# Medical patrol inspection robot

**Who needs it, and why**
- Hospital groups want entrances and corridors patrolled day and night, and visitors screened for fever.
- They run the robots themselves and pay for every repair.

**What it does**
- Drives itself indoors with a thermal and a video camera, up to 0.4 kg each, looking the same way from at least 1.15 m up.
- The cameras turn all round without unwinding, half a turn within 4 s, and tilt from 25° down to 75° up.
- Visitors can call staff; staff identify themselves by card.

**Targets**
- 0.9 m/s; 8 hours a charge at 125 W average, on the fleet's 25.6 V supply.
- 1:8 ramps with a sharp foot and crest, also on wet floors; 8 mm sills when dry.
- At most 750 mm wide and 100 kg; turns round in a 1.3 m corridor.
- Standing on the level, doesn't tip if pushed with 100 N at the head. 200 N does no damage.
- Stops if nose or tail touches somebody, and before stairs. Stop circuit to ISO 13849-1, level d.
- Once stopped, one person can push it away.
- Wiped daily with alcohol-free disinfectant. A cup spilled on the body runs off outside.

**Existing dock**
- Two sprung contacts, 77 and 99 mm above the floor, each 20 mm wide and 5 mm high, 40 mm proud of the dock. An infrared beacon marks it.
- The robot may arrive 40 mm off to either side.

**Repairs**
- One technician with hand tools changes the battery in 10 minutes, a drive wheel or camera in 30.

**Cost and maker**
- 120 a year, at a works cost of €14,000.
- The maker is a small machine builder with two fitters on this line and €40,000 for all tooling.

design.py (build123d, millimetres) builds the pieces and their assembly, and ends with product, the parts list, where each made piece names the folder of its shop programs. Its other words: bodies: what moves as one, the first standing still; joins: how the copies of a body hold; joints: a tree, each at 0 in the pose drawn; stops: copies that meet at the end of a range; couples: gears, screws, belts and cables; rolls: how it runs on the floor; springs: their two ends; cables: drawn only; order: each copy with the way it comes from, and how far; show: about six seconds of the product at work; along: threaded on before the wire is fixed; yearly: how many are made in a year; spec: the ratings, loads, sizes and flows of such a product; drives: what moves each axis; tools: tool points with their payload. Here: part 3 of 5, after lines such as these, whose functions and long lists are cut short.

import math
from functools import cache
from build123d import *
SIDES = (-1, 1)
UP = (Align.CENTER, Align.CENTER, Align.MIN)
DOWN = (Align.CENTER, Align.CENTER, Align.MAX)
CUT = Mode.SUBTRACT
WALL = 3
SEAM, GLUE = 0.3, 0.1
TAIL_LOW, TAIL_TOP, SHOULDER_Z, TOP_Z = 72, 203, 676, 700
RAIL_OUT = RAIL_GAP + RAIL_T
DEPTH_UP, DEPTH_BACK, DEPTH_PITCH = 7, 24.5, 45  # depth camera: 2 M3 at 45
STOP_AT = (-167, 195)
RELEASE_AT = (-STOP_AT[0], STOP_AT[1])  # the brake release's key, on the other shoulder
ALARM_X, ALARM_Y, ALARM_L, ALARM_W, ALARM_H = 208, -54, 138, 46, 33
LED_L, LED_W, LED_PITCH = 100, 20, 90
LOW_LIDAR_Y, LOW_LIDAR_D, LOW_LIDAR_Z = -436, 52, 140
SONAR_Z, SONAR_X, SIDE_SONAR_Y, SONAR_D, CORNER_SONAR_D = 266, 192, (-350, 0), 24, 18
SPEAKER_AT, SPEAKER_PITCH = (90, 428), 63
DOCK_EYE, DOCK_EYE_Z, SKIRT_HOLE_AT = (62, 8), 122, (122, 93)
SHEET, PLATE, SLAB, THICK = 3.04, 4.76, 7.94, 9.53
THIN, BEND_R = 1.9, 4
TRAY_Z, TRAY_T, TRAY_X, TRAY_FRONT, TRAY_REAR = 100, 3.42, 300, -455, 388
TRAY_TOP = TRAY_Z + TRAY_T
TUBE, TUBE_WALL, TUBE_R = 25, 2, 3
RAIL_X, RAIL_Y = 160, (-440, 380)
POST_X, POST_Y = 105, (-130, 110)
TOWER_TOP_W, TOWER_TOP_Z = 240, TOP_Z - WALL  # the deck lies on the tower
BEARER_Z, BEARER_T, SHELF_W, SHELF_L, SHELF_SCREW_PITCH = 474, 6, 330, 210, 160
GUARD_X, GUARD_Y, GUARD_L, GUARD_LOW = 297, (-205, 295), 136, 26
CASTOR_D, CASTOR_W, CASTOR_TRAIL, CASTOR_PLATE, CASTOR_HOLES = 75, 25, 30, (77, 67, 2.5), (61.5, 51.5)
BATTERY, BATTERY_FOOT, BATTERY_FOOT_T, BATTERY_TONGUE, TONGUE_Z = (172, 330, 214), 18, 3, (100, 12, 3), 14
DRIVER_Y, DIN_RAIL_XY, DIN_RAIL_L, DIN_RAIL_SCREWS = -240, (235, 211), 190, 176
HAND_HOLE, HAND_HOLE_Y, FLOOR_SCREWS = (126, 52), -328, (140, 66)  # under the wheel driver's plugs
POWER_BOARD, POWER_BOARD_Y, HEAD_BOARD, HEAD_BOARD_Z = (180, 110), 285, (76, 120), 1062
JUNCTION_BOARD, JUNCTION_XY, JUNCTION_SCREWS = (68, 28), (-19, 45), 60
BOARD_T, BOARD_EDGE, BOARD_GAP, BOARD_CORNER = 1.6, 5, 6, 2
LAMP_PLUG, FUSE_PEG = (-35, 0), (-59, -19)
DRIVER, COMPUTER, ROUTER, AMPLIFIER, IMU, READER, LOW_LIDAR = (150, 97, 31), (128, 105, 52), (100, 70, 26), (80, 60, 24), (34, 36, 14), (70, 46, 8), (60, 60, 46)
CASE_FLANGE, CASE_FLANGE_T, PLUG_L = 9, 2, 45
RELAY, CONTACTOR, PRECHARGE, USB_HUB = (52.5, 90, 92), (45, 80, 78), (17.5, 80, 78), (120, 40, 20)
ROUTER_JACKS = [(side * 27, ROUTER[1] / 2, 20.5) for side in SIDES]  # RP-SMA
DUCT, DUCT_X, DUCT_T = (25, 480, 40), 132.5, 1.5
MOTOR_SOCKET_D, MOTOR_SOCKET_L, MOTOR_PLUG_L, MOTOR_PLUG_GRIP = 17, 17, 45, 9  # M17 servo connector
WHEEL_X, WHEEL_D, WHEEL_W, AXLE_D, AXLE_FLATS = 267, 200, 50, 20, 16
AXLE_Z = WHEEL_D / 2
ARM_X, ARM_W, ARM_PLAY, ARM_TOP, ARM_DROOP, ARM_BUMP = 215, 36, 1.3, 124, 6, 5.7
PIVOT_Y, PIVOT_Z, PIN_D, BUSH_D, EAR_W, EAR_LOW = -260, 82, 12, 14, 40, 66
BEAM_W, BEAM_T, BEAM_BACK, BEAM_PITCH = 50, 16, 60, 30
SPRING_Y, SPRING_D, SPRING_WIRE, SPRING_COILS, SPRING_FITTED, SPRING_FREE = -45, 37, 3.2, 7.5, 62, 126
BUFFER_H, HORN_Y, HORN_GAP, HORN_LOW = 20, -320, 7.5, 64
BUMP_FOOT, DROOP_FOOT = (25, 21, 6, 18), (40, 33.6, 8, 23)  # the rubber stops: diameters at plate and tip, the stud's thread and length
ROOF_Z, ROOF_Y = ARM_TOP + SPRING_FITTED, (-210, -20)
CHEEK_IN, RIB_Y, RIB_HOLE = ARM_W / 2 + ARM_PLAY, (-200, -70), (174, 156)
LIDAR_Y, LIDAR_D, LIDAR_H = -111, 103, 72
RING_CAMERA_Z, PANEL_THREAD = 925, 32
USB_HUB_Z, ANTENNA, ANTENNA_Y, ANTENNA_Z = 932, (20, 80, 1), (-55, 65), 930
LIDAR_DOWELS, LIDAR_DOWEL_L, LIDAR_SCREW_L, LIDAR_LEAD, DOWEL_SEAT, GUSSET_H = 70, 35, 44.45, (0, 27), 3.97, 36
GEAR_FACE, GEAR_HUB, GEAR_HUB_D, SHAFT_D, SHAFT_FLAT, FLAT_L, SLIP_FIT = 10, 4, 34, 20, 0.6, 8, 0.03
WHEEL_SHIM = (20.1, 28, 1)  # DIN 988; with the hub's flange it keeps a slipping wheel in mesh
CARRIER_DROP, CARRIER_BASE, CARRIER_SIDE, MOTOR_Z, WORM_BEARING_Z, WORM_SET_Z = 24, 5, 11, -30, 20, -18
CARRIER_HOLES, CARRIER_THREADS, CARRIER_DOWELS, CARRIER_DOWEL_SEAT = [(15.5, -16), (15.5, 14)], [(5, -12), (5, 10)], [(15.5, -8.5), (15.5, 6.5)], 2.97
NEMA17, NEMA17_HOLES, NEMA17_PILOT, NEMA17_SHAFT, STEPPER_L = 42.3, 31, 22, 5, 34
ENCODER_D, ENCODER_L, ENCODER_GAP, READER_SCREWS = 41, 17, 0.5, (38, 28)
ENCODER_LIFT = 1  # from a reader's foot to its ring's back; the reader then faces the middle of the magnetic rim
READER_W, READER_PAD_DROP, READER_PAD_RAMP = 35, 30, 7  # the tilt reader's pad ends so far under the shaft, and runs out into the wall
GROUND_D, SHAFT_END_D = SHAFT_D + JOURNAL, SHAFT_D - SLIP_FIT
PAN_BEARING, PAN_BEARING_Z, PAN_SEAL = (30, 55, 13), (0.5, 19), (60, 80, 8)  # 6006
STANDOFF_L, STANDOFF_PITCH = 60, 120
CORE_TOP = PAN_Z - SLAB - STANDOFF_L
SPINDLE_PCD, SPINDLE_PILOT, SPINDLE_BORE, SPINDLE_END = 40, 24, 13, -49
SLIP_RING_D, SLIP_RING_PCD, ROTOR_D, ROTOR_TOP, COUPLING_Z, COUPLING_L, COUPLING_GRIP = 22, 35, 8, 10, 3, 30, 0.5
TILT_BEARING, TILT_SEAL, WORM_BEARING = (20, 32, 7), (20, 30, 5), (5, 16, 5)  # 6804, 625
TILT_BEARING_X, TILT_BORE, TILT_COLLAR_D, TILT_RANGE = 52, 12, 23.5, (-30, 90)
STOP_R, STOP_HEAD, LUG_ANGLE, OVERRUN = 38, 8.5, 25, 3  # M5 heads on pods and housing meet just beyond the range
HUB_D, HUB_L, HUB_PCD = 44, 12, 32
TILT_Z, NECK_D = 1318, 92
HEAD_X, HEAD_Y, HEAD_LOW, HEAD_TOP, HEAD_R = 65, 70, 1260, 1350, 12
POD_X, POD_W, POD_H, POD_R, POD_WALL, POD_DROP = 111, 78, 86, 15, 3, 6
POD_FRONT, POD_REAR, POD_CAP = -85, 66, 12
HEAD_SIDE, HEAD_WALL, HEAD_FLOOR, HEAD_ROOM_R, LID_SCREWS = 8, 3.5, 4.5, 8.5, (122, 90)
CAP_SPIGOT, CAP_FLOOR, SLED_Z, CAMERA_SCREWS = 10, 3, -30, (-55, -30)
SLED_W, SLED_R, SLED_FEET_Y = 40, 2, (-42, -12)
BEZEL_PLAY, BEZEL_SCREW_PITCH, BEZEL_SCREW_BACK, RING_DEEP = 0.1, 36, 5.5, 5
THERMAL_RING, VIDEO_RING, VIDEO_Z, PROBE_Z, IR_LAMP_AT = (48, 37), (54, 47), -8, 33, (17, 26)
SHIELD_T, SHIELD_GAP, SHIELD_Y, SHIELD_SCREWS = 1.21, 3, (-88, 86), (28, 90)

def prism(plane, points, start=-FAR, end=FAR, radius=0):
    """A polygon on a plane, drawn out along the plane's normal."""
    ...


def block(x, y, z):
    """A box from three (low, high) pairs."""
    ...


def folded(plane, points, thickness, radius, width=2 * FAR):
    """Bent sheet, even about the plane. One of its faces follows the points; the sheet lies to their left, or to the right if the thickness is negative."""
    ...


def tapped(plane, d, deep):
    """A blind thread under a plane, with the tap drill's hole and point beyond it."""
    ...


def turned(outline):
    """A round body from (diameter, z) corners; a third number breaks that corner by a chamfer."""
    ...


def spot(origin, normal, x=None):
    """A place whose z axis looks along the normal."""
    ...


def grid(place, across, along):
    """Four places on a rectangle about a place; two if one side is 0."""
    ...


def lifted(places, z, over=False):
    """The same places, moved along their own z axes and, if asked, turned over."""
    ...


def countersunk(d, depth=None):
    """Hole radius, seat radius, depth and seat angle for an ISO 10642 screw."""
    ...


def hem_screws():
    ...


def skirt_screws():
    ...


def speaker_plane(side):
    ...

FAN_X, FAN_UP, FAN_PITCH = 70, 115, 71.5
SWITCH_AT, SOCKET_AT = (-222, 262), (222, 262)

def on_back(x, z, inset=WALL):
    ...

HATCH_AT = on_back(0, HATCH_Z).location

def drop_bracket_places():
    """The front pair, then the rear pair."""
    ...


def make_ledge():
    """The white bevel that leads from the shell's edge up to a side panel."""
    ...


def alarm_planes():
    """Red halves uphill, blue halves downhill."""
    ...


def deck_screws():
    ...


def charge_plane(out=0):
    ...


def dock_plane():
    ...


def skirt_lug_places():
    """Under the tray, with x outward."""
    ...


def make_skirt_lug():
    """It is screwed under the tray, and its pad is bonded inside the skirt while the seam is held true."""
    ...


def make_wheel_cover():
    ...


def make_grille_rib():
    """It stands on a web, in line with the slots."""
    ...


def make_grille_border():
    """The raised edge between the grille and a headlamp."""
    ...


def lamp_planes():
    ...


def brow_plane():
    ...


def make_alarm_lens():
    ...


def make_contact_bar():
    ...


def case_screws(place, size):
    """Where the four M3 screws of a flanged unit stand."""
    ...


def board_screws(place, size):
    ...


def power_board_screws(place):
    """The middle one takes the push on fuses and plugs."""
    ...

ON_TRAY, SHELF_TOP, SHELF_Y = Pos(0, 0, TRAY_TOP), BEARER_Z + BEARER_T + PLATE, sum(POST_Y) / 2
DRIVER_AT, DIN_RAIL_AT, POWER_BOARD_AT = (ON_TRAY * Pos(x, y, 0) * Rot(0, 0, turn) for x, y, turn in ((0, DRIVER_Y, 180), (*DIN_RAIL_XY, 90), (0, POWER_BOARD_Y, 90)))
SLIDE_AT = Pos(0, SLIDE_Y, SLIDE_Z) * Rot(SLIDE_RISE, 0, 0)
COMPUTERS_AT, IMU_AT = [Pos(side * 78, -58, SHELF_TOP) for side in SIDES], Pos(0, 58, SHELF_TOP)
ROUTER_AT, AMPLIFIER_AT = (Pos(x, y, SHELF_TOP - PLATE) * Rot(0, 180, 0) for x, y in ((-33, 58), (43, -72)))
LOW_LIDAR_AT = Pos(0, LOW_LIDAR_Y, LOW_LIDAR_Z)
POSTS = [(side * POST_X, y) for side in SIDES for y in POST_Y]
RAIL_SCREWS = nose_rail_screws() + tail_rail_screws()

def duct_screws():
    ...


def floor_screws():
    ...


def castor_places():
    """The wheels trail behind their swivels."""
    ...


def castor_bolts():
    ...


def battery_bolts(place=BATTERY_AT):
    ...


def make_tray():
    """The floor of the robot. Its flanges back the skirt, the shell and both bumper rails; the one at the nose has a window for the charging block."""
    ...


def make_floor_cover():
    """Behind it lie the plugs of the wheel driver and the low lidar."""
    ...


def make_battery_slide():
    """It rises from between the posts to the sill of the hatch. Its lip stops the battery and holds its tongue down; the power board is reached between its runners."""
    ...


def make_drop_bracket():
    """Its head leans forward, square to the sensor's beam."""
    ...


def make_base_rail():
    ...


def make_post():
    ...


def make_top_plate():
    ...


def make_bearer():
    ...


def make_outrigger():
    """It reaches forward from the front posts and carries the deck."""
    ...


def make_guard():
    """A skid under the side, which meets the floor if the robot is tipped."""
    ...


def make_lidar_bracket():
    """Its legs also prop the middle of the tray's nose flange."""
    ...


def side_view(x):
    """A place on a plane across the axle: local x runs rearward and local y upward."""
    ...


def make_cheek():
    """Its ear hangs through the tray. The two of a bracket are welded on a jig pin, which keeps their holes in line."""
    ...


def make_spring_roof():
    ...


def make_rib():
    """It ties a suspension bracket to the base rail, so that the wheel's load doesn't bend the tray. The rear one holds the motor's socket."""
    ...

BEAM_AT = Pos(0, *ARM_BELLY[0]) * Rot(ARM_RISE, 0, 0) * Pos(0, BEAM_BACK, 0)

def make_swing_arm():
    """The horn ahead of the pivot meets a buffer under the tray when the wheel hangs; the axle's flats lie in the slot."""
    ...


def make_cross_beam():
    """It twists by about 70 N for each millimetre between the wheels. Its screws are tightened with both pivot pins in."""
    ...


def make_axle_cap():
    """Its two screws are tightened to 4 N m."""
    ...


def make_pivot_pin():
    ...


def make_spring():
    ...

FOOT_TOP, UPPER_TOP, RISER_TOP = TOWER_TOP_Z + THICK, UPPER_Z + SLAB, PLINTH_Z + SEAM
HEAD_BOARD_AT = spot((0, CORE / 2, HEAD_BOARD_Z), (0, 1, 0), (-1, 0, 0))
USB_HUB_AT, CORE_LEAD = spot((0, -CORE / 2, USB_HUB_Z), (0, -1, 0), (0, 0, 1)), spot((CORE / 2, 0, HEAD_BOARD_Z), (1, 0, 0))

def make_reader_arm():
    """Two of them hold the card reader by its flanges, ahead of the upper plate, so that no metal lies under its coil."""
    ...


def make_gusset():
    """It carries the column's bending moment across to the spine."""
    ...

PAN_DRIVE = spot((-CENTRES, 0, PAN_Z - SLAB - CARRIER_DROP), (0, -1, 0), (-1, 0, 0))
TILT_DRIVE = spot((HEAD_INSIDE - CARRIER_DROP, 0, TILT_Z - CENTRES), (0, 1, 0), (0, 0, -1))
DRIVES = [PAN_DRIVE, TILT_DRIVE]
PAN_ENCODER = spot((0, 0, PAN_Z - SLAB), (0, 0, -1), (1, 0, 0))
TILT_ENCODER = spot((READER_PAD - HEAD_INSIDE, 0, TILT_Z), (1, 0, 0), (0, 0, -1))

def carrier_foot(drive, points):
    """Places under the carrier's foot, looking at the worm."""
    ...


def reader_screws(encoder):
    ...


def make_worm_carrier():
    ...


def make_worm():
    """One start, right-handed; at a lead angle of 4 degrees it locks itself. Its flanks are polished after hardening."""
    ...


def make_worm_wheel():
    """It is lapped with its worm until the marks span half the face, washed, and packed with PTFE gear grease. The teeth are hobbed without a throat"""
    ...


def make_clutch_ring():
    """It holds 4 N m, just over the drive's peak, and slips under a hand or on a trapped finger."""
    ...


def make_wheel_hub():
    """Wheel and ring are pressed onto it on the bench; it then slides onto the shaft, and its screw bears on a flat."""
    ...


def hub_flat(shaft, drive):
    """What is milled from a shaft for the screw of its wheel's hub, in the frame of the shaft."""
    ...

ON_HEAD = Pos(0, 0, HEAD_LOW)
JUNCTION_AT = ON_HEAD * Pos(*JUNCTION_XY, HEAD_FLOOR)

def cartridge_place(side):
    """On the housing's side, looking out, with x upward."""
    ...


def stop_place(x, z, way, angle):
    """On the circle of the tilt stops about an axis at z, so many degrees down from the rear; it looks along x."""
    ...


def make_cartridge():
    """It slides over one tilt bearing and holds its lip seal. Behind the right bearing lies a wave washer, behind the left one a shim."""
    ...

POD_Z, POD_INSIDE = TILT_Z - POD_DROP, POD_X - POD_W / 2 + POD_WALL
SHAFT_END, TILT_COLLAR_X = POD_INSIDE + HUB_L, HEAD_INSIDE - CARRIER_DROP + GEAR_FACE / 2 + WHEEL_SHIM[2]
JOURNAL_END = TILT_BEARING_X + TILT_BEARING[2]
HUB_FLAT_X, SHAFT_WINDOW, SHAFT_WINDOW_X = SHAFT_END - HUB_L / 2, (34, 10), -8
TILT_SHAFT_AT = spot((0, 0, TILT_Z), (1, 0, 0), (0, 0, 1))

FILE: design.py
def make_tilt_shaft():
    """The camera leads enter by the window in its middle and leave at both ends. The ends are thinner, so that the bearings slide up to their journals."""
    flat = SHAFT_D / 2 - SHAFT_FLAT
    with BuildPart() as shaft:
        add(turned([(TILT_BORE, -SHAFT_END, 0.8), (SHAFT_END_D, -SHAFT_END, 0.8), (SHAFT_END_D, -JOURNAL_END), (GROUND_D, -JOURNAL_END), (GROUND_D, TILT_COLLAR_X), (TILT_COLLAR_D, TILT_COLLAR_X),
                    (TILT_COLLAR_D, TILT_BEARING_X), (GROUND_D, TILT_BEARING_X), (GROUND_D, JOURNAL_END), (SHAFT_END_D, JOURNAL_END), (SHAFT_END_D, SHAFT_END, 0.8), (TILT_BORE, SHAFT_END, 0.8)]))
        add(hub_flat(TILT_SHAFT_AT, TILT_DRIVE), mode=CUT)
        add([block((-SHAFT_D, SHAFT_D), (-SHAFT_D, -flat), (side * HUB_FLAT_X - FLAT_L / 2, side * HUB_FLAT_X + FLAT_L / 2)) for side in SIDES], mode=CUT)
        with BuildSketch(Plane((0, 0, SHAFT_WINDOW_X), (0, 0, 1), (0, -1, 0))):
            SlotOverall(*SHAFT_WINDOW)
        extrude(amount=SHAFT_D, mode=CUT)
    return shaft.part


def hub_place(side):
    """Against the pod's inner wall, looking into the pod, with x rearward."""
    return spot((side * POD_INSIDE, 0, TILT_Z), (side, 0, 0), (0, 1, 0))


HUB_SET = spot((0, 0, HUB_L / 2), (1, 0, 0))


def make_pod_hub():
    with BuildPart() as hub:
        add(turned([(SHAFT_D, 0, 0.5), (HUB_D, 0, 0.5), (HUB_D, HUB_L, 0.5), (SHAFT_D, HUB_L, 0.5)]))
        with PolarLocations(HUB_PCD / 2, 4, 45):
            Hole(2)  # M4
        with Locations(HUB_SET):
            Cylinder(2.5, HUB_D, align=UP, mode=CUT)  # M5
    return hub.part


# ================================================================ Pods; each has its origin in the middle of its section, under the tilt axis
def pod_place(side):
    return Pos(side * POD_X, 0, POD_Z)


def pod_section(inset=0):
    with BuildSketch() as section:
        RectangleRounded(POD_W - 2 * inset, POD_H - 2 * inset, POD_R - inset)
    return section.sketch


POD_FACE, POD_BACK = spot((0, POD_FRONT, 0), (0, -1, 0), (1, 0, 0)), spot((0, POD_REAR, 0), (0, 1, 0), (-1, 0, 0))


def cap_screws():
    return [spot((0, POD_REAR - CAP_SPIGOT / 2, way * POD_H / 2), (0, 0, way)) for way in SIDES]


def shield_screws():
    return grid(Pos(0, (POD_FRONT + POD_REAR) / 2, POD_H / 2), *SHIELD_SCREWS)


def sled_feet():
    """The screws that draw the sled down onto the pod's floor."""
    return [spot((0, y, -POD_H / 2), (0, 0, -1)) for y in SLED_FEET_Y]


def bezel_screws():
    return grid(spot((0, POD_FRONT + BEZEL_SCREW_BACK, -POD_H / 2), (0, 0, -1), (1, 0, 0)), BEZEL_SCREW_PITCH, 0)


def tilt_lug(side):
    return stop_place(-side * POD_W / 2, POD_DROP, -side, LUG_ANGLE)


def pod_tube(side):
    wall = spot((-side * POD_W / 2, 0, POD_DROP), (-side, 0, 0), (0, 1, 0))
    with BuildPart() as tube:
        with BuildSketch(Plane(POD_FACE)):
            add(pod_section())
            add(pod_section(POD_WALL), mode=CUT)
        extrude(amount=POD_FRONT - POD_REAR)
        with Locations(wall):
            Hole(SHAFT_D / 2 + 0.25, POD_WALL)
            with PolarLocations(HUB_PCD / 2, 4, 45):
                Hole(2.25, POD_WALL)
        with Locations(tilt_lug(side)):
            Hole(2.75, POD_WALL)
        with Locations(*cap_screws(), *sled_feet(), *bezel_screws()):
            CounterSinkHole(*countersunk(3, POD_WALL))
        with Locations(*shield_screws()):
            Hole(1.5, POD_WALL)  # M3
    return tube.part


def make_thermal_tube():
    return pod_tube(-1)


def make_video_tube():
    return pod_tube(1)


def bezel_blank():
    """It is screwed into the tube's mouth from below, and comes out for the camera."""
    with BuildPart() as blank:
        extrude(pod_section(POD_WALL + BEZEL_PLAY), amount=-THICK)
        add([tapped(POD_FACE.inverse() * screw, 3, 6) for screw in lifted(bezel_screws(), -POD_WALL - BEZEL_PLAY)], mode=CUT)
    return blank.part


def make_thermal_bezel():
    with BuildPart() as bezel:
        add(bezel_blank())
        Hole(THERMAL_RING[0] / 2 - 1)
        with Locations((0, PROBE_Z)):  # the air temperature probe looks out here
            Hole(2.5)
    return bezel.part


def make_video_bezel():
    with BuildPart() as bezel:
        add(bezel_blank())
        with Locations((0, VIDEO_Z)):
            Hole(VIDEO_RING[0] / 2 - 1)
        with Locations(*[(side * IR_LAMP_AT[0], IR_LAMP_AT[1]) for side in SIDES]):
            Hole(5.1)
    return bezel.part


WINDOW_T = 2


def lens_ring(outside, bore):
    """The bright ring on a bezel; the window is sealed into its back."""
    seat = bore + 2.1
    return turned([(bore, 1.5, 0.5), (outside, 1.5, 0.5), (outside, 0), (outside - 2.15, 0), (outside - 2.15, -RING_DEEP, 0.3), (seat, -RING_DEEP), (seat, WINDOW_T - RING_DEEP), (bore, WINDOW_T - RING_DEEP)])


def make_thermal_ring():
    return lens_ring(*THERMAL_RING)


def make_video_ring():
    return lens_ring(*VIDEO_RING)


def make_pod_cap():
    local = POD_BACK.inverse()
    with BuildPart() as cap:
        extrude(pod_section(), amount=POD_CAP)
        fillet(cap.faces().sort_by(Axis.Z)[-1].edges(), 10)
        extrude(pod_section(POD_WALL + 0.15), amount=-CAP_SPIGOT)
        chamfer(cap.faces().sort_by(Axis.Z)[0].edges(), 0.5)
        with BuildSketch(Plane.XY.offset(CAP_FLOOR)):
            add(pod_section(9.5))
        extrude(amount=-CAP_FLOOR - CAP_SPIGOT, mode=CUT)
        with Locations(*[local * screw for screw in cap_screws()]):
            Hole(1.5, 9.5)  # M3
    return cap.part


def camera_screws():
    return [Pos(0, y, SLED_Z - THIN) * Rot(180, 0, 0) for y in CAMERA_SCREWS]


def make_sled():
    """A channel whose flanges and standoffs stand on the pod's floor. It goes in from the front with its camera, which never passes the tilt shaft's bore."""
    front, back, floor, half = CAMERA_SCREWS[0] - 8, SLED_FEET_Y[1] + 8, POD_WALL - POD_H / 2, SLED_W / 2
    with BuildPart() as sled:
        add(folded(Plane.XZ.offset(-(front + back) / 2), [(-half, floor), (-half, SLED_Z), (half, SLED_Z), (half, floor)], -THIN, SLED_R, back - front))
        with Locations(*camera_screws()):
            Hole(1.7, THIN)
        with Locations(*[(0, y, SLED_Z) for y in SLED_FEET_Y]):
            Hole(2.1, THIN)  # for clinch standoffs
    return sled.part


def sun_shield(side):
    top, out = POD_H / 2 + SHIELD_GAP, POD_W / 2 + SHIELD_GAP
    line = [(-side * (POD_W / 2 - POD_R + 2), top), (side * out, top), (side * out, 8)]
    with BuildPart() as shield:
        add(folded(Plane.XZ.offset(-sum(SHIELD_Y) / 2), line, side * SHIELD_T, POD_R + SHIELD_GAP, SHIELD_Y[1] - SHIELD_Y[0]))
        fillet(shield.edges().filter_by(lambda e: e.length < 2 * SHIELD_T and (e.center().Z < 9 or side * e.center().X < 0)), 6)
        with Locations(*shield_screws()):
            Hole(1.7)
    return shield.part


def make_thermal_shield():
    return sun_shield(-1)


def make_video_shield():
    return sun_shield(1)


# ================================================================ Circuit boards
def bare_board(size, holes):
    with BuildPart() as board:
        with BuildSketch():
            RectangleRounded(*size, BOARD_CORNER)
        extrude(amount=BOARD_T)
        with Locations(*holes):
            Hole(1.6)
    return board.part


def make_power_board():
    with BuildPart() as board:
        add(bare_board(POWER_BOARD, power_board_screws(Location())))
        with Locations(FUSE_PEG):
            Hole(1.2)
    return board.part


def make_head_board():
    return bare_board(HEAD_BOARD, board_screws(Location(), HEAD_BOARD))


def make_junction_board():
    return bare_board(JUNCTION_BOARD, grid(Location(), JUNCTION_SCREWS, 0))


def make_lamp_board():
    return bare_board((LED_L, LED_W), grid(Location(), LED_PITCH, 0))


# ================================================================ Standard parts
KEY = {3: 2.5, 4: 3, 5: 4, 6: 5, 8: 6}
SMALL_KEY = {3: 2, 4: 2.5, 5: 3, 5.5: 3, 6: 4, 8: 5}


def socket_screw(outline, key, deep):
    with BuildPart() as screw:
        add(turned(outline))
        with BuildSketch(Plane.XY.offset(max(corner[1] for corner in outline))):
            RegularPolygon(key / 2, 6, major_radius=False)
        extrude(amount=-deep, mode=CUT)
    return screw.part


@cache
def cap_screw(d, length):
    """ISO 4762"""
    head = {3: 5.5, 4: 7, 5: 8.5, 6: 10, 8: 13}[d]
    return socket_screw([(0, -length), (d, -length, d / 10), (d, 0), (head, 0), (head, d, d / 10), (0, d)], KEY[d], d / 2)


@cache
def button_screw(d, length):
    """ISO 7380"""
    head, high = {3: 5.7, 4: 7.6, 5: 9.5, 6: 10.5, 8: 14}[d], 0.55 * d
    return socket_screw([(0, -length), (d, -length, d / 10), (d, 0), (head, 0), (head, 0.15 * high), (0.78 * head, 0.68 * high), (0.48 * head, high), (0, high)], SMALL_KEY[d], 0.35 * d)


@cache
def flat_screw(d, length):
    """ISO 10642"""
    return socket_screw([(0, -length), (d, -length, d / 10), (d, -0.62 * d), (2.24 * d, 0), (0, 0)], SMALL_KEY[d], 0.4 * d)

@cache
def set_screw(d, length):
    """ISO 4026"""
    return socket_screw([(0, -length), (d, -length, 0.12 * d), (d, 0), (0, 0)], d / 2, d / 2)


def make_fan_screw():
    return socket_screw([(0, -13), (1.1, -13), (5.5, -8.6), (5.5, 0), (10.4, 0), (10.4, 2.6), (7, 4.5), (0, 4.5)], 3, 2.5)


def make_lidar_screw():
    return socket_screw([(0, -LIDAR_SCREW_L), (6.35, -LIDAR_SCREW_L, 0.6), (6.35, 0), (9.5, 0), (9.5, 6.35, 0.6), (0, 6.35)], 4.76, 3)


@cache
def hex_nut(d, flats, high):
    with BuildPart() as nut:
        with BuildSketch():
            RegularPolygon(flats / 2, 6, major_radius=False)
            Circle(d / 2, mode=CUT)
        extrude(amount=high)
    return nut.part


@cache
def lock_nut(d):
    """ISO 10511"""
    flats, body, high = {3: (5.5, 2.4, 4), 4: (7, 3.2, 5), 5: (8, 4.7, 6.2), 6: (10, 5.2, 7), 8: (13, 6.8, 9.2)}[d]
    with BuildPart() as nut:
        add(hex_nut(d, flats, body))
        add(turned([(d, body), (0.94 * flats, body), (0.8 * flats, high), (d, high)]))
    return nut.part


def make_castor_stud():
    """Weld screw, M8 x 16"""
    return turned([(0, -16), (8, -16, 0.8), (8, 0), (16, 0), (16, 2.2), (0, 2.2)])


def weld_nut(d, flats, high):
    """DIN 929; its collar locates it in a hole 2 larger than the thread."""
    with BuildPart() as nut:
        add(hex_nut(d, flats, high))
        add(sleeve(d, d + 1.95, 0.7).moved(Pos(0, 0, -0.7)))
    return nut.part


def snap_bush(hole, bore, panel):
    """Its head lies on z = 0; four barbed fingers catch behind the panel."""
    neck, behind = hole - 0.1, -panel - 0.1
    with BuildPart() as bush:
        add(turned([(bore, 1.5, 0.4), (hole + 3, 1.5, 0.4), (hole + 3, 0), (neck, 0), (neck, behind), (hole + 0.7, behind), (hole - 0.6, behind - 4), (hole - 1.8, behind - 4), (hole - 1.8, 0), (bore, 0)]))
        with PolarLocations(0, 2, angular_range=180):
            Box(2 * hole, hole / 6, 2 * panel + 4, align=DOWN, mode=CUT)
    return bush.part


def make_duct():
    width, length, height = DUCT
    with BuildPart() as duct:
        Box(*DUCT, align=UP)
        with Locations((0, 0, DUCT_T)):
            Box(width - 2 * DUCT_T, length, height - 2 * DUCT_T, align=UP, mode=CUT)
            Box(width - 14, length, height, align=UP, mode=CUT)
        with Locations((0, 0, 8)):
            with GridLocations(0, 25, 1, int(length / 25) - 1):
                Box(width, 6, height, align=UP, mode=CUT)
        with GridLocations(0, length - 40, 1, 2):
            Hole(1.7, DUCT_T)
    return duct.part


def dowel(d, length):
    return turned([(0, 0), (d, 0, d / 10), (d, length, d / 10), (0, length)])


def sleeve(bore, outside, length):
    return turned([(bore, 0), (outside, 0), (outside, length), (bore, length)])


def e_clip(groove, outside, thickness):
    """DIN 6799"""
    with BuildPart() as clip:
        with BuildSketch():
            Circle(outside / 2)
            Circle(groove / 2, mode=CUT)
            Polygon((0, -0.42 * groove), (outside, -0.6 * groove), (outside, 0.6 * groove), (0, 0.42 * groove), align=None, mode=CUT)
        extrude(amount=thickness)
    return clip.part


def make_circlip():
    """DIN 471, 30 x 1.5"""
    inner = 28.6 / 2
    with BuildPart() as ring:
        with BuildSketch():
            with Locations((0, 0.7)):
                Circle(inner + 2.8)
            with Locations((0, -inner)):
                Rectangle(12.2, 8.6)
            Circle(inner, mode=CUT)
            with Locations((0, -inner)):
                Rectangle(4.2, 12, mode=CUT)
            with Locations((-4.1, -16.6), (4.1, -16.6)):
                Circle(1, mode=CUT)
        extrude(amount=1.5)
    return ring.part


def ball_track(size, play=0):
    """The ring in which a bearing's balls run."""
    bore, outside, wide = size
    return Solid.make_torus((bore + outside) / 4, 0.14 * (outside - bore) + play, Plane.XY.offset(wide / 2))


def inner_ring(size, shoulder):
    bore, _, wide = size
    with BuildPart() as ring:
        add(turned([(bore, 0, 0.3), (shoulder, 0), (shoulder, wide), (bore, wide, 0.3)]))
        add(ball_track(size, 0.03), mode=CUT)
    return ring.part


def outer_ring(size, shoulder):
    """With its balls and both shields, which lie a little in from the faces."""
    bore, outside, wide = size
    lip = outside - (shoulder - bore)
    with BuildPart() as ring:
        add(turned([(shoulder + 0.5, 0.3), (lip, 0.3), (lip, 0), (outside, 0, 0.3), (outside, wide, 0.3), (lip, wide), (lip, wide - 0.3), (shoulder + 0.5, wide - 0.3)]))
        add(ball_track(size))
    return ring.part


def lip_seal(size):
    """The air side lies on z = 0."""
    d, outside, wide = size
    return turned([(d + 2.4, 0), (outside, 0, 0.4), (outside, wide, 0.4), (outside - 2.6, wide), (outside - 2.6, 0.28 * wide), (d + 4.4, 0.28 * wide), (d + 4.4, 0.95 * wide), (d + 2.8, 0.95 * wide), (d, 0.72 * wide), (d + 2.4, 0.28 * wide)])


def make_bush():
    return turned([(PIN_D, 1, 0.3), (20, 1), (20, 0), (BUSH_D, 0), (BUSH_D, -11, 0.5), (PIN_D, -11)])


def make_buffer_stud(size=BUMP_FOOT):
    d, _, stud, length = size
    return turned([(0, -2), (d - 2, -2), (d - 2, 0), (stud, 0), (stud, length, stud / 10), (0, length)])


def make_buffer(size=BUMP_FOOT):
    d, tip = size[:2]
    return turned([(0, -BUFFER_H), (tip, -BUFFER_H, 1), (d, 0), (d - 2, 0), (d - 2, -2), (0, -2)])


def make_standoff():
    with BuildPart() as standoff:
        with BuildSketch():
            RegularPolygon(5, 6, major_radius=False, rotation=30)
        extrude(amount=STANDOFF_L)
        Cylinder(3, 10, align=DOWN)
        with Locations((0, 0, STANDOFF_L)):
            Hole(3, 14)
    return standoff.part


def make_sled_standoff():
    """Its head is pressed flush into the sled, and its end is drawn onto the pod's floor."""
    return sleeve(3, 4.2, SLED_Z + POD_H / 2 - POD_WALL)


def make_lead_bush():
    return turned([(4, -1.2), (9, -1.2), (9, 0), (6.6, 0), (6.6, TRAY_T), (4, TRAY_T)])


def make_bonded_nut():
    return turned([(4, 0), (22, 0), (22, 1.2), (7, 1.2), (7, 5), (4, 5)])


# ================================================================ Bought units
CASTOR_AXLE = spot((-CASTOR_TRAIL, 0, CASTOR_D / 2 - TRAY_Z), (0, 1, 0))


def make_castor_plate():
    length, width, thick = CASTOR_PLATE
    with BuildPart() as plate:
        Box(length, width, thick, align=DOWN)
        fillet(plate.edges().filter_by(Axis.Z), 6.25)
        with GridLocations(*CASTOR_HOLES, 2, 2):
            Hole(4.1)
        add(turned([(0, -thick), (36, -thick), (46, -6.55), (10, -6.55), (10, -14.2), (14.8, -14.2), (9.6, -16.6), (0, -16.6)]))  # upper race and king pin
    return plate.part


def make_castor_fork():
    top, thick = -11.5, CASTOR_PLATE[2]
    with BuildPart() as fork:
        add(folded(Plane.YZ, [(-18.5, -80), (-18.5, top), (18.5, top), (18.5, -80)], -thick, 3.75))
        with BuildSketch(Plane.XZ):
            with Locations((CASTOR_AXLE.position.X, CASTOR_AXLE.position.Z)):
                Circle(10.4)
            with Locations((0, top - 4.5)):
                Rectangle(50, 9)
            make_hull()
        extrude(amount=CASTOR_D, both=True, mode=Mode.INTERSECT)
        with Locations((0, 0, top)):  # lower race
            Cone(25, 23, 4.8, align=UP)
            Cylinder(5.1, 27, mode=CUT)
        with Locations(CASTOR_AXLE):
            Cylinder(4, 49.8)
            with Locations((0, 0, 18.5), (0, 0, -23.7)):
                add(hex_nut(7.9, 12.8, 5.2))
    return fork.part


def make_castor_wheel():
    half = CASTOR_W / 2
    side = [(8.2, 15.8), (18.4, 15.8), (18.4, 5), (49.5, 5), (49.5, half - 0.75), (57, half - 0.75), (57, half), (CASTOR_D, half)]
    with BuildPart() as wheel:
        with Locations(CASTOR_AXLE):
            add(turned(side + [(d, -z) for d, z in side[::-1]]))
        fillet(wheel.edges().filter_by(GeomType.CIRCLE).filter_by(lambda e: e.radius > CASTOR_D / 2 - 1), 4)
    return wheel.part


HUB_RIM, HUB_CORE, HUB_SHOULDER, HUB_END = 168, 150, ARM_X + ARM_W / 2 - WHEEL_X, ARM_X - ARM_W / 2 + 0.5 - WHEEL_X


def make_hub_stator():
    """Axle with flats, windings, encoder and brake of a hub servo; z looks outward."""
    with BuildPart() as stator:
        add(turned([(0, HUB_END + 6), (9, HUB_END + 6), (9, HUB_END), (AXLE_D, HUB_END, 1), (AXLE_D, HUB_SHOULDER), (28, HUB_SHOULDER), (28, -16), (HUB_CORE, -16), (HUB_CORE, 16), (28, 16), (28, 20), (0, 20)]))
        add([block((side * AXLE_FLATS / 2, side * AXLE_D), (-AXLE_D, AXLE_D), (HUB_END, HUB_SHOULDER)) for side in SIDES], mode=CUT)
    return stator.part


def make_hub_rotor():
    with BuildPart() as rotor:
        add(turned([(28.1, -23), (HUB_RIM, -23), (HUB_RIM, 23), (130, 23), (124, 21), (60, 21), (54, 24), (0, 24), (0, 20.2), (28.1, 20.2), (28.1, 16.2), (HUB_CORE + 1, 16.2), (HUB_CORE + 1, -16.2), (28.1, -16.2)]))
        with Locations((0, 0, 23)):  # the sunk screws of its side cover
            with PolarLocations(73, 8):
                Hole(3.5, 1.5)
    return rotor.part


def make_tyre():
    with BuildPart() as tyre:
        Cylinder(WHEEL_D / 2, WHEEL_W)
        fillet(tyre.edges().filter_by(GeomType.CIRCLE), 14)
        Hole(HUB_RIM / 2)
    return tyre.part


def make_stepper():
    with BuildPart() as stepper:
        Box(NEMA17, NEMA17, STEPPER_L, align=DOWN)
        chamfer(stepper.edges().filter_by(Axis.Z), 4.5)
        Cylinder(NEMA17_PILOT / 2, 2, align=UP)
        Cylinder(NEMA17_SHAFT / 2 + 0.05, 14, mode=CUT)
        with GridLocations(NEMA17_HOLES, NEMA17_HOLES, 2, 2):
            Hole(1.5, 4.5)
    return stepper.part


def make_stepper_shaft():
    with BuildPart() as shaft:
        add(turned([(0, -6.8), (NEMA17_SHAFT, -6.8), (NEMA17_SHAFT, 24, 0.3), (0, 24)]))
        add(block((-3, 3), (2, 3), (9, 24)), mode=CUT)
    return shaft.part


ENCODER_SET = spot((0, 0, 14), (-1, 0, 0))


def make_encoder_ring():
    bore = SHAFT_D + SLIP_FIT
    with BuildPart() as ring:
        add(turned([(bore, 0, 0.3), (TILT_COLLAR_D, 0), (TILT_COLLAR_D, 1), (ENCODER_D, 1), (ENCODER_D, 11), (30, 11), (30, ENCODER_L, 0.5), (bore, ENCODER_L, 0.3)]))
        with Locations(ENCODER_SET):
            Cylinder(1.5, ENCODER_D, align=UP, mode=CUT)
    return ring.part


def make_encoder_reader():
    face = ENCODER_D / 2 + ENCODER_GAP
    with BuildPart() as reader:
        add(block((face, face + 25), (-READER_W / 2, READER_W / 2), (0, 14)))
        fillet(reader.edges().filter_by(Axis.Z), 1.5)
        with Locations(*reader_screws(Location())):
            Cylinder(1.5, 10, align=UP, mode=CUT)
    return reader.part


def make_slip_ring():
    with BuildPart() as stator:
        add(turned([(0, -26), (SLIP_RING_D, -26, 1), (SLIP_RING_D, 0), (44, 0), (44, 2.4), (SPINDLE_BORE + 0.1, 2.4), (SPINDLE_BORE + 0.1, -20), (0, -20)]))
        with PolarLocations(SLIP_RING_PCD / 2, 3):
            Hole(1.7)
    return stator.part


def make_slip_rotor():
    return turned([(0, -19.8), (SPINDLE_BORE - 0.04, -19.8), (SPINDLE_BORE - 0.04, 2.4), (ROTOR_D, 2.4), (ROTOR_D, ROTOR_TOP, 0.5), (0, ROTOR_TOP)])


def make_rotor_coupling():
    """A soft tube, stretched over the rotor and squeezed into the spindle. The 9 between them are free, so that the rotor floats."""
    bore, outside = ROTOR_D - COUPLING_GRIP, SPINDLE_BORE + COUPLING_GRIP
    return turned([(bore, 0), (outside, 0), (outside, COUPLING_L, 1), (bore, COUPLING_L)])


def cased(size, sockets=0, fins=False):
    """A unit with a screw flange at each end; its keyed sockets look toward +y."""
    length, width, height = size
    with BuildPart() as case:
        Box(length, width, height, align=UP)
        fillet(case.edges().filter_by(Axis.Z), 2)
        Box(length + 2 * CASE_FLANGE, width - 6, CASE_FLANGE_T, align=UP)
        with Locations(*case_screws(Location(), size)):
            Hole(1.7)
        if fins:
            with Locations((0, 0, height)):
                with GridLocations(9, 0, int(length / 9) - 1, 1):
                    Box(6, width, height / 4, align=DOWN, mode=CUT)
        if sockets:
            with BuildSketch(Plane((0, width / 2, height * 0.4), (-1, 0, 0), (0, 1, 0))):
                with GridLocations((length - 10) / sockets, 0, sockets, 1):
                    Polygon((-7, -4), (7, -4), (7, 2), (4, 2), (4, 4), (-4, 4), (-4, 2), (-7, 2), align=None)
            extrude(amount=-4, mode=CUT)
    return case.part


def make_router():
    with BuildPart() as router:
        add(cased(ROUTER, 5))
        with Locations(*[spot(jack, (0, 1, 0)) for jack in ROUTER_JACKS]):
            Cylinder(6.35 / 2, 10, align=UP)
    return router.part


def make_antenna():
    """A dipole on adhesive film; its lead leaves the middle."""
    with BuildPart() as antenna:
        Box(*ANTENNA, align=UP)
        Box(6, 10, 4, align=UP)
    return antenna.part


def make_motor_socket():
    """It is set into its panel from behind, with its lead on. Its flange lies on z = 0."""
    d = MOTOR_SOCKET_D
    return turned([(0, -16), (d - 2, -16, 1), (d - 2, -2.5), (d + 5, -2.5), (d + 5, 0), (d, 0), (d, MOTOR_SOCKET_L, 0.5), (0, MOTOR_SOCKET_L)])


def make_motor_plug():
    d = MOTOR_SOCKET_D
    return turned([(d, 0), (d + 4, 0, 0.5), (d + 4, 30), (d - 3, MOTOR_PLUG_L), (0, MOTOR_PLUG_L), (0, MOTOR_PLUG_GRIP), (d, MOTOR_PLUG_GRIP)])


def make_low_lidar():
    with BuildPart() as lidar:
        add(cased(LOW_LIDAR))
        add(turned([(0, LOW_LIDAR[2]), (LOW_LIDAR_D, LOW_LIDAR[2]), (LOW_LIDAR_D, 70), (LOW_LIDAR_D - 3, 90), (LOW_LIDAR_D - 3, 93, 1.5), (0, 93)]))
    return lidar.part


LIDAR_BAND = (17, 58)


def make_lidar():
    low, high = LIDAR_BAND
    with BuildPart() as lidar:
        add(turned([(0, 8), (6.35, 8), (6.35, 0), (LIDAR_D, 0, 1), (LIDAR_D, low), (LIDAR_D - 8, low), (LIDAR_D - 8, high), (LIDAR_D, high), (LIDAR_D, LIDAR_H, 2), (0, LIDAR_H)]))
        with GridLocations(LIDAR_DOWELS, 0, 2, 1):
            Cylinder(2.05, 5, align=UP, mode=CUT)
    return lidar.part


def make_lidar_window():
    return turned([(LIDAR_D - 8, LIDAR_BAND[0]), (LIDAR_D - 2, LIDAR_BAND[0]), (LIDAR_D - 2, LIDAR_BAND[1]), (LIDAR_D - 8, LIDAR_BAND[1])])


BATTERY_POSTS = [(side * 50, BATTERY[1] / 2 - 30, BATTERY[2]) for side in SIDES]
BATTERY_DATA = spot((-55, BATTERY[1] / 2, BATTERY[2] - 40), (0, 1, 0), (1, 0, 0))


def make_battery():
    """A slide-in pack: a tongue in front, a foot behind, a handle to pull it by and one to carry it."""
    width, length, height = BATTERY
    bow = lambda half, high: folded(Plane.XZ, [(-half, 0), (-half, high), (half, high), (half, 0)], -5, 8, 20)
    with BuildPart() as battery:
        Box(*BATTERY, align=UP)
        fillet(battery.edges(), 6)
        add(block((15 - width / 2, width / 2 - 15), (0, length / 2 + BATTERY_FOOT), (0, BATTERY_FOOT_T)))
        with Locations(*battery_bolts(Location())):
            Hole(3)
        with Locations((0, -(length + BATTERY_TONGUE[1]) / 2, TONGUE_Z)):
            Box(*BATTERY_TONGUE)
        chamfer(battery.faces().sort_by(Axis.Y)[0].edges(), 1)
        with Locations(*BATTERY_POSTS):
            Cylinder(9, 6, align=UP)
        with Locations(BATTERY_DATA):
            Cylinder(7, 8, align=UP)
        with Locations(spot((0, length / 2, height / 2), (0, 1, 0), (0, 0, 1)), spot((0, 0, height), (0, 0, 1), (0, 1, 0))):
            add(bow(60, 38))
    return battery.part


def make_din_rail():
    """EN 60715, 35 x 7.5"""
    with BuildPart() as rail:
        add(folded(Plane.YZ, [(-17.5, 6.5), (-13.5, 6.5), (-13.5, 0), (13.5, 0), (13.5, 6.5), (17.5, 6.5)], 1, 0.5, DIN_RAIL_L))
        with GridLocations(DIN_RAIL_SCREWS, 0, 2, 1):
            Hole(2.25)
    return rail.part


def rail_module(width, length, height):
    """It clips over the lips of the 35 mm rail."""
    with BuildPart() as module:
        add(prism(Plane.YZ, [(-length / 2, 3), (-16.5, 3), (-16.5, 6.5), (-17.5, 6.5), (-17.5, 7.5), (17.5, 7.5), (17.5, 6.5), (16.5, 6.5), (16.5, 3), (length / 2, 3), (length / 2, height - 22),
                             (22, height - 22), (22, height), (-22, height), (-22, height - 22), (-length / 2, height - 22)], -width / 2, width / 2))
        with Locations((0, 0, height - 22)):  # terminals
            with GridLocations(7, length - 16, int(width / 7.5), 2):
                Hole(2.2, 5)
    return module.part


def make_stop_body():
    return turned([(0, -13), (22, -13), (22, 0), (29.5, 0), (29.5, 11, 1), (18.3, 11), (18.3, 5.2), (0, 5.2)])


def make_stop_head():
    with BuildPart() as head:
        add(turned([(0, 10.2), (18.1, 10.2), (18.1, 20), (30, 20, 1), (30, 39), (0, 39)]))
        fillet(head.edges().group_by(Axis.Z)[-1], 4)
        with Locations((0, 0, 26)):  # grips for the twist that frees it
            with PolarLocations(17, 6):
                Cylinder(5, 15, align=UP, mode=CUT)
    return head.part


def make_stop_contacts():
    with BuildPart() as contacts:
        add(block((-14.75, 14.75), (-14.75, 14.75), (-19, -13)))
        with Locations((0, 0, -19)):
            with GridLocations(10, 0, 3, 1):
                Box(9.7, 38, 28, align=DOWN)
    return contacts.part


def make_key_switch():
    with BuildPart() as switch:
        add(turned([(0, -40), (19, -40), (19, -16), (22, -16), (22, 0), (30, 0), (30, 9, 1.5), (19, 9), (19, 10), (0, 10)]))
        add(prism(Plane.YZ, [(-4, 10), (4, 10), (4, 22), (12, 26), (12, 42), (-12, 42), (-12, 26), (-4, 22)], -1, 1))
    return switch.part


def make_charge_socket():
    with BuildPart() as socket:
        add(turned([(0, -8.5), (20, -8.5), (20, -2.5), (24, -2.5), (24, 0), (20, 0), (20, 13, 0.4), (17, 13), (17, 12), (0, 12)]))
        with Locations((0, 0, 12)):  # the contacts are live, so they are sleeves sunk in the insert
            with GridLocations(11, 0, 2, 1):
                Hole(1.3, 11)
    return socket.part


def make_ring_camera():
    return turned([(0, -30), (PANEL_THREAD, -30, 1), (PANEL_THREAD, 0), (60, 0), (60, 4, 1.5), (50, 4), (47, 1.5), (24, 1.5), (22, 3), (14, 3), (12, 2), (0, 2)])


def make_call_bezel():
    return turned([(0, -14), (PANEL_THREAD, -14, 1), (PANEL_THREAD, 0), (56, 0), (56, 4, 2), (42, 4), (39, 0.8), (0, 0.8)])


def make_call_button():
    return turned([(0, 0.8), (38, 0.8), (38, 3.5, 1), (0, 3.5)])


def make_side_sonar():
    return turned([(0, -22), (SONAR_D, -22, 1), (SONAR_D, 0), (34, 0), (34, 1.5, 1), (19, 1.5), (18, 1), (0, 1)])


def make_corner_sonar():
    """Its head is bedded on the cover in sealant."""
    return turned([(0, -16), (CORNER_SONAR_D, -16, 1), (CORNER_SONAR_D, 0), (SONAR_D, 0), (SONAR_D, 9, 1), (16, 9), (15, 8.5), (0, 8.5)])


def make_twin_sonar():
    with BuildPart() as sonar:
        for size, depth in ((SONAR_D - 1.5, -20), (SONAR_D + 4, 1.5)):
            with BuildSketch():
                SlotCenterToCenter(SONAR_D, size)
            extrude(amount=depth)
        with GridLocations(SONAR_D, 0, 2, 1):
            add(turned([(0, 0), (21, 0), (21, 6, 1), (15, 6), (15, 5), (0, 5)]))
    return sonar.part


def make_drop_sensor():
    return turned([(0, -14), (18, -14, 0.5), (18, 36, 1), (0, 36)])


def make_dock_receiver():
    """Its window stands in the skirt, with the eye in the middle; its case lies behind."""
    with BuildPart() as receiver:
        with BuildSketch(Plane.XY.offset(-WALL)):
            RectangleRounded(DOCK_EYE[0] - 2 * SEAM, DOCK_EYE[1] - 2 * SEAM, 2)
        extrude(amount=WALL - 1.5)
        with Locations((0, 0, -1.5)):
            Cylinder(2.5, 1, align=UP)
        with Locations((0, 0, -WALL)):
            Box(DOCK_EYE[0] + 8, DOCK_EYE[1] + 4, 12, align=DOWN)
    return receiver.part


def make_depth_camera():
    with BuildPart() as camera:
        with BuildSketch():
            SlotOverall(99, 23)
        extrude(amount=20)
        with Locations((-32, 0, 20), (-14, 0, 20), (18, 0, 20), (32, 0, 20)):
            Hole(4.5, 1)
        with GridLocations(DEPTH_PITCH, 0, 2, 1):
            Cylinder(1.5, 4, align=UP, mode=CUT)
    return camera.part


def pod_camera(axis_z, lens):
    """In the pod's frame: it stands on the sled and looks through the ring."""
    with BuildPart() as camera:
        add(block((-20, 20), (CAMERA_SCREWS[0] - 6, CAMERA_SCREWS[1] + 10), (SLED_Z, axis_z + 21)))
        fillet(camera.edges().filter_by(Axis.Y).group_by(Axis.Z)[-1], 4)
        with Locations(spot((0, CAMERA_SCREWS[0] - 6, axis_z), (0, -1, 0))):
            add(turned([(0, 0), (lens - 6, 0), (lens - 6, 5), (lens, 7), (lens, 17), (lens - 5, 17), (lens - 10, 15), (0, 16)]))
        with Locations(*camera_screws()):
            Hole(1.5, THIN + 5.5)
    return camera.part


def make_ir_lamp():
    return turned([(0, -12), (10, -12), (10, 0), (12, 0), (12, 1, 0.4), (8, 1), (5, 2), (0, 2.2)])


def make_air_probe():
    return turned([(0, -10), (4.8, -10), (4.8, 0), (6, 0), (6, 0.6), (0, 0.8)])


def make_speaker():
    """Its foam gasket lies against the panel at z = 0."""
    with BuildPart() as speaker:
        with BuildSketch():
            RectangleRounded(78, 78, 10)
        extrude(amount=-6)
        add(turned([(0, -40), (50, -40, 1), (50, -26), (56, -26), (72, -6), (0, -6)]))
        add(turned([(0, 0), (70, 0), (70, -4), (63, -2), (57, -4), (20, -21), (0, -18)]), mode=CUT)
        with GridLocations(SPEAKER_PITCH, SPEAKER_PITCH, 2, 2):
            Hole(1.7, 6)
    return speaker.part


FAN, FAN_T, GUARD_WIRE = 80, 25, 1.6


def make_fan_frame():
    with BuildPart() as frame:
        with BuildSketch(Plane.XY, Plane.XY.offset(FAN_T - 4)):
            RectangleRounded(FAN, FAN, 3.5)
        extrude(amount=4)
        Cylinder(39.8, FAN_T, align=UP)
        Hole(38.2)
        Cylinder(17.5, 3, align=UP)
        Box(78, 4.2, 3, align=UP)
        Box(4.2, 78, 3, align=UP)
        with GridLocations(FAN_PITCH, FAN_PITCH, 2, 2):
            Hole(2.15)
    return frame.part


def make_fan_guard():
    with BuildPart() as guard:
        with BuildSketch():
            for radius in (38, 30, 22, 14, 6):
                Circle(radius)
                Circle(radius - GUARD_WIRE, mode=CUT)
            with PolarLocations(26, 4, 45):
                Rectangle(42, GUARD_WIRE)
            with GridLocations(FAN_PITCH, FAN_PITCH, 2, 2):
                Circle(4.6)
                Circle(2.9, mode=CUT)
        extrude(amount=GUARD_WIRE)
    return guard.part


def make_fan_rotor():
    with BuildPart() as rotor:
        add(turned([(0, 3), (35, 3), (35, FAN_T - 0.5, 1.4), (0, FAN_T - 0.5)]))
        with PolarLocations(24, 7):
            with Locations((0, 0, 14)):
                Box(24, 24, 1.2, rotation=(45, 0, 0))
    return rotor.part


# ================================================================ Where things stand; of each pair the right one comes first
def arm_place(side, x=0):
    """A place across a swing arm, x from its middle toward the robot's left."""
    return side_view(side * ARM_X + x)


def pivot_place(side, inward):
    """On the pivot's axis, looking inward."""
    return spot((side * (ARM_X - inward), PIVOT_Y, PIVOT_Z), (-side, 0, 0), (0, -side, 0))


WHEELS_AT = [spot((side * WHEEL_X, 0, AXLE_Z), (side, 0, 0), (0, side, 0)) for side in SIDES]
RIBS_AT = [spot((0, y, 0), (0, -side, 0), (side, 0, 0)) for side in SIDES for y in RIB_Y]
LARGE_NUTS_AT = [place for screws, deep in ((RAIL_SCREWS, RAIL_OUT + TRAY_T), (hem_screws(), TRAY_T), (deck_screws(), SHEET)) for place in lifted(screws, -WALL - deep, over=True)] + lifted(battery_bolts(), -THIN, over=True)
SMALL_NUTS_AT = lifted(skirt_screws(), -WALL - TRAY_T, over=True) + lifted(grid(DIN_RAIL_AT, DIN_RAIL_SCREWS, 0), -TRAY_T, over=True) + lifted(skirt_lug_places(), TRAY_T)
BUFFERS_AT = [Pos(side * ARM_X, SPRING_Y, z) * Rot(turn, 0, 0) for side in SIDES for z, turn in ((ARM_TOP, 180), (ROOF_Z, 0))]
DROOP_BUFFERS_AT = [Pos(side * ARM_X, HORN_Y, TRAY_Z) for side in SIDES]
AXLE_CAPS_AT = [Pos(side * ARM_X, 0, AXLE_Z - AXLE_D / 2 - SLAB) for side in SIDES]
MOTOR_SOCKETS_AT = [spot((side * RIB_HOLE[0], RIB_Y[1] - SHEET / 2, RIB_HOLE[1]), (0, 1, 0), (0, 0, 1)) for side in SIDES]
MOTOR_PLUGS_AT = lifted(MOTOR_SOCKETS_AT, MOTOR_SOCKET_L - MOTOR_PLUG_GRIP)
RELAY_AT, *CONTACTORS_AT, PRECHARGE_AT = (DIN_RAIL_AT * Pos(x, 0, 0) for x in (55.5, 5.5, -40.5, -73))
LAMPS_AT = lamp_planes() + [place * Pos(0, ALARM_L / 2, 0) * Rot(0, 0, 90) for place in alarm_planes()]
SPEAKERS_AT = [speaker_plane(side).location for side in SIDES]
FANS_AT = lifted([HATCH_AT * Pos(-side * FAN_X, FAN_UP, 0) for side in SIDES], 0, over=True)
SWITCH_PLACE, SOCKET_PLACE = (on_back(*at).location for at in (SWITCH_AT, SOCKET_AT))
STOP_PLACE, RELEASE_PLACE = (Pos(*at, SHOULDER_Z - 1) for at in (STOP_AT, RELEASE_AT))
CHARGE_AT, DOCK_AT, BROW_AT = charge_plane().location, dock_plane().location, brow_plane().location
DEPTH_AT = BROW_AT * Pos(0, DEPTH_UP, -DEPTH_BACK)
LIDAR_AT, ON_CORE = Pos(0, LIDAR_Y, RISER_TOP), Pos(0, 0, CORE_TOP)
MOTORS_AT = [drive * Pos(0, 0, MOTOR_Z) for drive in DRIVES]
CARRIER_DOWELS_AT = lifted(carrier_foot(PAN_DRIVE, CARRIER_DOWELS), CARRIER_BASE - 12) + lifted(carrier_foot(TILT_DRIVE, CARRIER_DOWELS), -HEAD_SIDE)
ENCODERS_AT = [PAN_ENCODER, TILT_ENCODER]
ENCODER_RINGS_AT = lifted(ENCODERS_AT, ENCODER_LIFT)
CARTRIDGES_AT = [ON_HEAD * cartridge_place(side) for side in SIDES]
PODS_AT = [pod_place(side) for side in SIDES]
RINGS_AT = [PODS_AT[0] * POD_FACE, PODS_AT[1] * POD_FACE * Pos(0, VIDEO_Z, 0)]
CASES = [(DRIVER_AT, DRIVER), *[(place, COMPUTER) for place in COMPUTERS_AT], (ROUTER_AT, ROUTER), (AMPLIFIER_AT, AMPLIFIER), (IMU_AT, IMU), (LOW_LIDAR_AT, LOW_LIDAR), (USB_HUB_AT, USB_HUB)]


def grids(places, across, along):
    return [corner for place in places for corner in grid(place, across, along)]


def in_pods(places):
    return [pod * place for pod in PODS_AT for place in places]


if __name__ == "__main__":
    base_rail, post, bearer, guard, cheek, spring_roof = make_base_rail(), make_post(), make_bearer(), make_guard(), make_cheek(), make_spring_roof()
    castor_plate, castor_fork, castor_wheel = make_castor_plate(), make_castor_fork(), make_castor_wheel()
    swing_arm, bush, pivot_pin, pivot_clip, buffer_stud, buffer, spring, axle_cap = make_swing_arm(), make_bush(), make_pivot_pin(), e_clip(9, 18.5, 1.1), make_buffer_stud(), make_buffer(), make_spring(), make_axle_cap()
    hub_stator, hub_rotor, tyre = make_hub_stator(), make_hub_rotor(), make_tyre()
    computer, drop_sensor, board_spacer, lamp_board = cased(COMPUTER, 7, fins=True), make_drop_sensor(), sleeve(3.2, 6, BOARD_GAP), make_lamp_board()
    wheel_cover, contact_bar, alarm_lens, side_sonar, twin_sonar = make_wheel_cover(), make_contact_bar(), make_alarm_lens(), make_side_sonar(), make_twin_sonar()
    ledge, grille_rib, grille_border, corner_sonar = make_ledge(), make_grille_rib(), make_grille_border(), make_corner_sonar()
    speaker, fan_frame, fan_rotor, fan_screw, bonded_nut = make_speaker(), make_fan_frame(), make_fan_rotor(), make_fan_screw(), make_bonded_nut()
    lidar_dowel, standoff, ring_camera, microphone = dowel(4, LIDAR_DOWEL_L), make_standoff(), make_ring_camera(), Cylinder(3, 2.7, align=UP)
    worm_carrier, worm, worm_wheel, worm_clip, stepper, stepper_shaft = make_worm_carrier(), make_worm(), make_worm_wheel(), e_clip(4, 9, 0.7), make_stepper(), make_stepper_shaft()
    worm_inner, worm_outer = inner_ring(WORM_BEARING, 8.5), outer_ring(WORM_BEARING, 8.5)
    pan_inner, pan_outer = inner_ring(PAN_BEARING, 38), outer_ring(PAN_BEARING, 38)
    tilt_inner, tilt_outer, tilt_seal = inner_ring(TILT_BEARING, 23.8), outer_ring(TILT_BEARING, 23.8), lip_seal((SHAFT_END_D, *TILT_SEAL[1:]))
    encoder_ring, encoder_reader, cartridge = make_encoder_ring(), make_encoder_reader(), make_cartridge()
    pod_hub, pod_cap, sled, ir_lamp, shield_spacer = make_pod_hub(), make_pod_cap(), make_sled(), make_ir_lamp(), sleeve(3.2, 6, SHIELD_GAP)
    rib, gusset, duct, fan_guard, clutch_ring = make_rib(), make_gusset(), make_duct(), make_fan_guard(), make_clutch_ring()
    motor_socket, motor_plug, contactor_case, skirt_lug, reader_arm, antenna = make_motor_socket(), make_motor_plug(), rail_module(*CONTACTOR), make_skirt_lug(), make_reader_arm(), make_antenna()
    castor_stud, large_weld_nut, small_weld_nut, sled_standoff = make_castor_stud(), weld_nut(5, 10, 4), weld_nut(4, 9, 3.5), make_sled_standoff()
    drop_bracket, lead_bush, wheel_hub, carrier_dowel = make_drop_bracket(), make_lead_bush(), make_wheel_hub(), dowel(3, 12)

    droop_stud, droop_buffer, wheel_shim = make_buffer_stud(DROOP_FOOT), make_buffer(DROOP_FOOT), sleeve(*WHEEL_SHIM)
    board_holes = power_board_screws(POWER_BOARD_AT) + board_screws(HEAD_BOARD_AT, HEAD_BOARD) + grid(JUNCTION_AT, JUNCTION_SCREWS, 0)
    tilt_bearings, lugs = lifted(CARTRIDGES_AT, TILT_BEARING_X - HEAD_X), [pod_place(side) * tilt_lug(side) for side in SIDES]

    assembly = Compound(children=[
        Location() * make_tray(),  # Tray-1
        *[spot((side * RAIL_X, RAIL_Y[0], TRAY_TOP + TUBE / 2), (0, 1, 0), (1, 0, 0)) * base_rail for side in SIDES],  # Base rail
        *[Pos(x, y, TRAY_TOP) * post for x, y in POSTS],  # Post
        Pos(0, 0, TOWER_TOP_Z - SLAB) * make_top_plate(),  # Top plate-1
        *[Pos(side * POST_X, SHELF_Y, BEARER_Z) * bearer for side in SIDES],  # Bearer
        Location() * make_outrigger(),  # Outrigger-1
        *[spot((side * GUARD_X, y, GUARD_LOW), (side, 0, 0), (0, side, 0)) * Pos(0, 0, -PLATE / 2) * guard for side in SIDES for y in GUARD_Y],  # Guard
        LOW_LIDAR_AT * make_lidar_bracket(),  # Lidar bracket-1
        SLIDE_AT * make_battery_slide(),  # Battery slide-1
        *[place * drop_bracket for place in drop_bracket_places()],  # Drop bracket
        *[arm_place(side, x) * cheek for side in SIDES for x in (-CHEEK_IN - PLATE, CHEEK_IN)],  # Cheek
        *[Pos(side * ARM_X, 0, ROOF_Z) * spring_roof for side in SIDES],  # Spring roof
        *[place * Pos(0, 0, -SHEET / 2) * rib for place in RIBS_AT],  # Rib
        *[place * large_weld_nut for place in LARGE_NUTS_AT],  # Large weld nut
        *[place * small_weld_nut for place in SMALL_NUTS_AT],  # Small weld nut
        *[place * motor_socket for place in MOTOR_SOCKETS_AT],  # Motor socket
        *[place * hex_nut(MOTOR_SOCKET_D, 20, 3) for place in lifted(MOTOR_SOCKETS_AT, SHEET)],  # Motor socket nut
        *[place * motor_plug for place in MOTOR_PLUGS_AT],  # Motor plug
        *[ON_TRAY * Pos(side * DUCT_X, 0, 0) * duct for side in SIDES],  # Duct
        *[place * button_screw(3, 5) for place in lifted(duct_screws(), DUCT_T)],  # Duct screw
        Pos(0, HAND_HOLE_Y, TRAY_Z) * make_floor_cover(),  # Floor cover-1
        *[place * button_screw(3, 6) for place in lifted(floor_screws(), -THIN, over=True)],  # Floor screw

        *[place * castor_plate for place in castor_places()],  # Castor plate
        *[place * castor_fork for place in castor_places()],  # Castor fork
        *[place * castor_wheel for place in castor_places()],  # Castor wheel
        *[place * castor_stud for place in lifted(castor_bolts(), TRAY_T)],  # Castor stud
        *[place * lock_nut(8) for place in lifted(castor_bolts(), -CASTOR_PLATE[2], over=True)],  # Castor nut
        *[arm_place(side, -ARM_W / 2) * swing_arm for side in SIDES],  # Swing arm
        BEAM_AT * make_cross_beam(),  # Cross beam-1
        *[place * cap_screw(8, 30) for place in lifted(grid(BEAM_AT, 2 * ARM_X, BEAM_PITCH), -BEAM_T, over=True)],  # Beam screw
        *[spot((side * ARM_X + way * ARM_W / 2, PIVOT_Y, PIVOT_Z), (way, 0, 0)) * bush for side in SIDES for way in SIDES],  # Pivot bush
        *[pivot_place(side, CHEEK_IN + PLATE) * pivot_pin for side in SIDES],  # Pivot pin
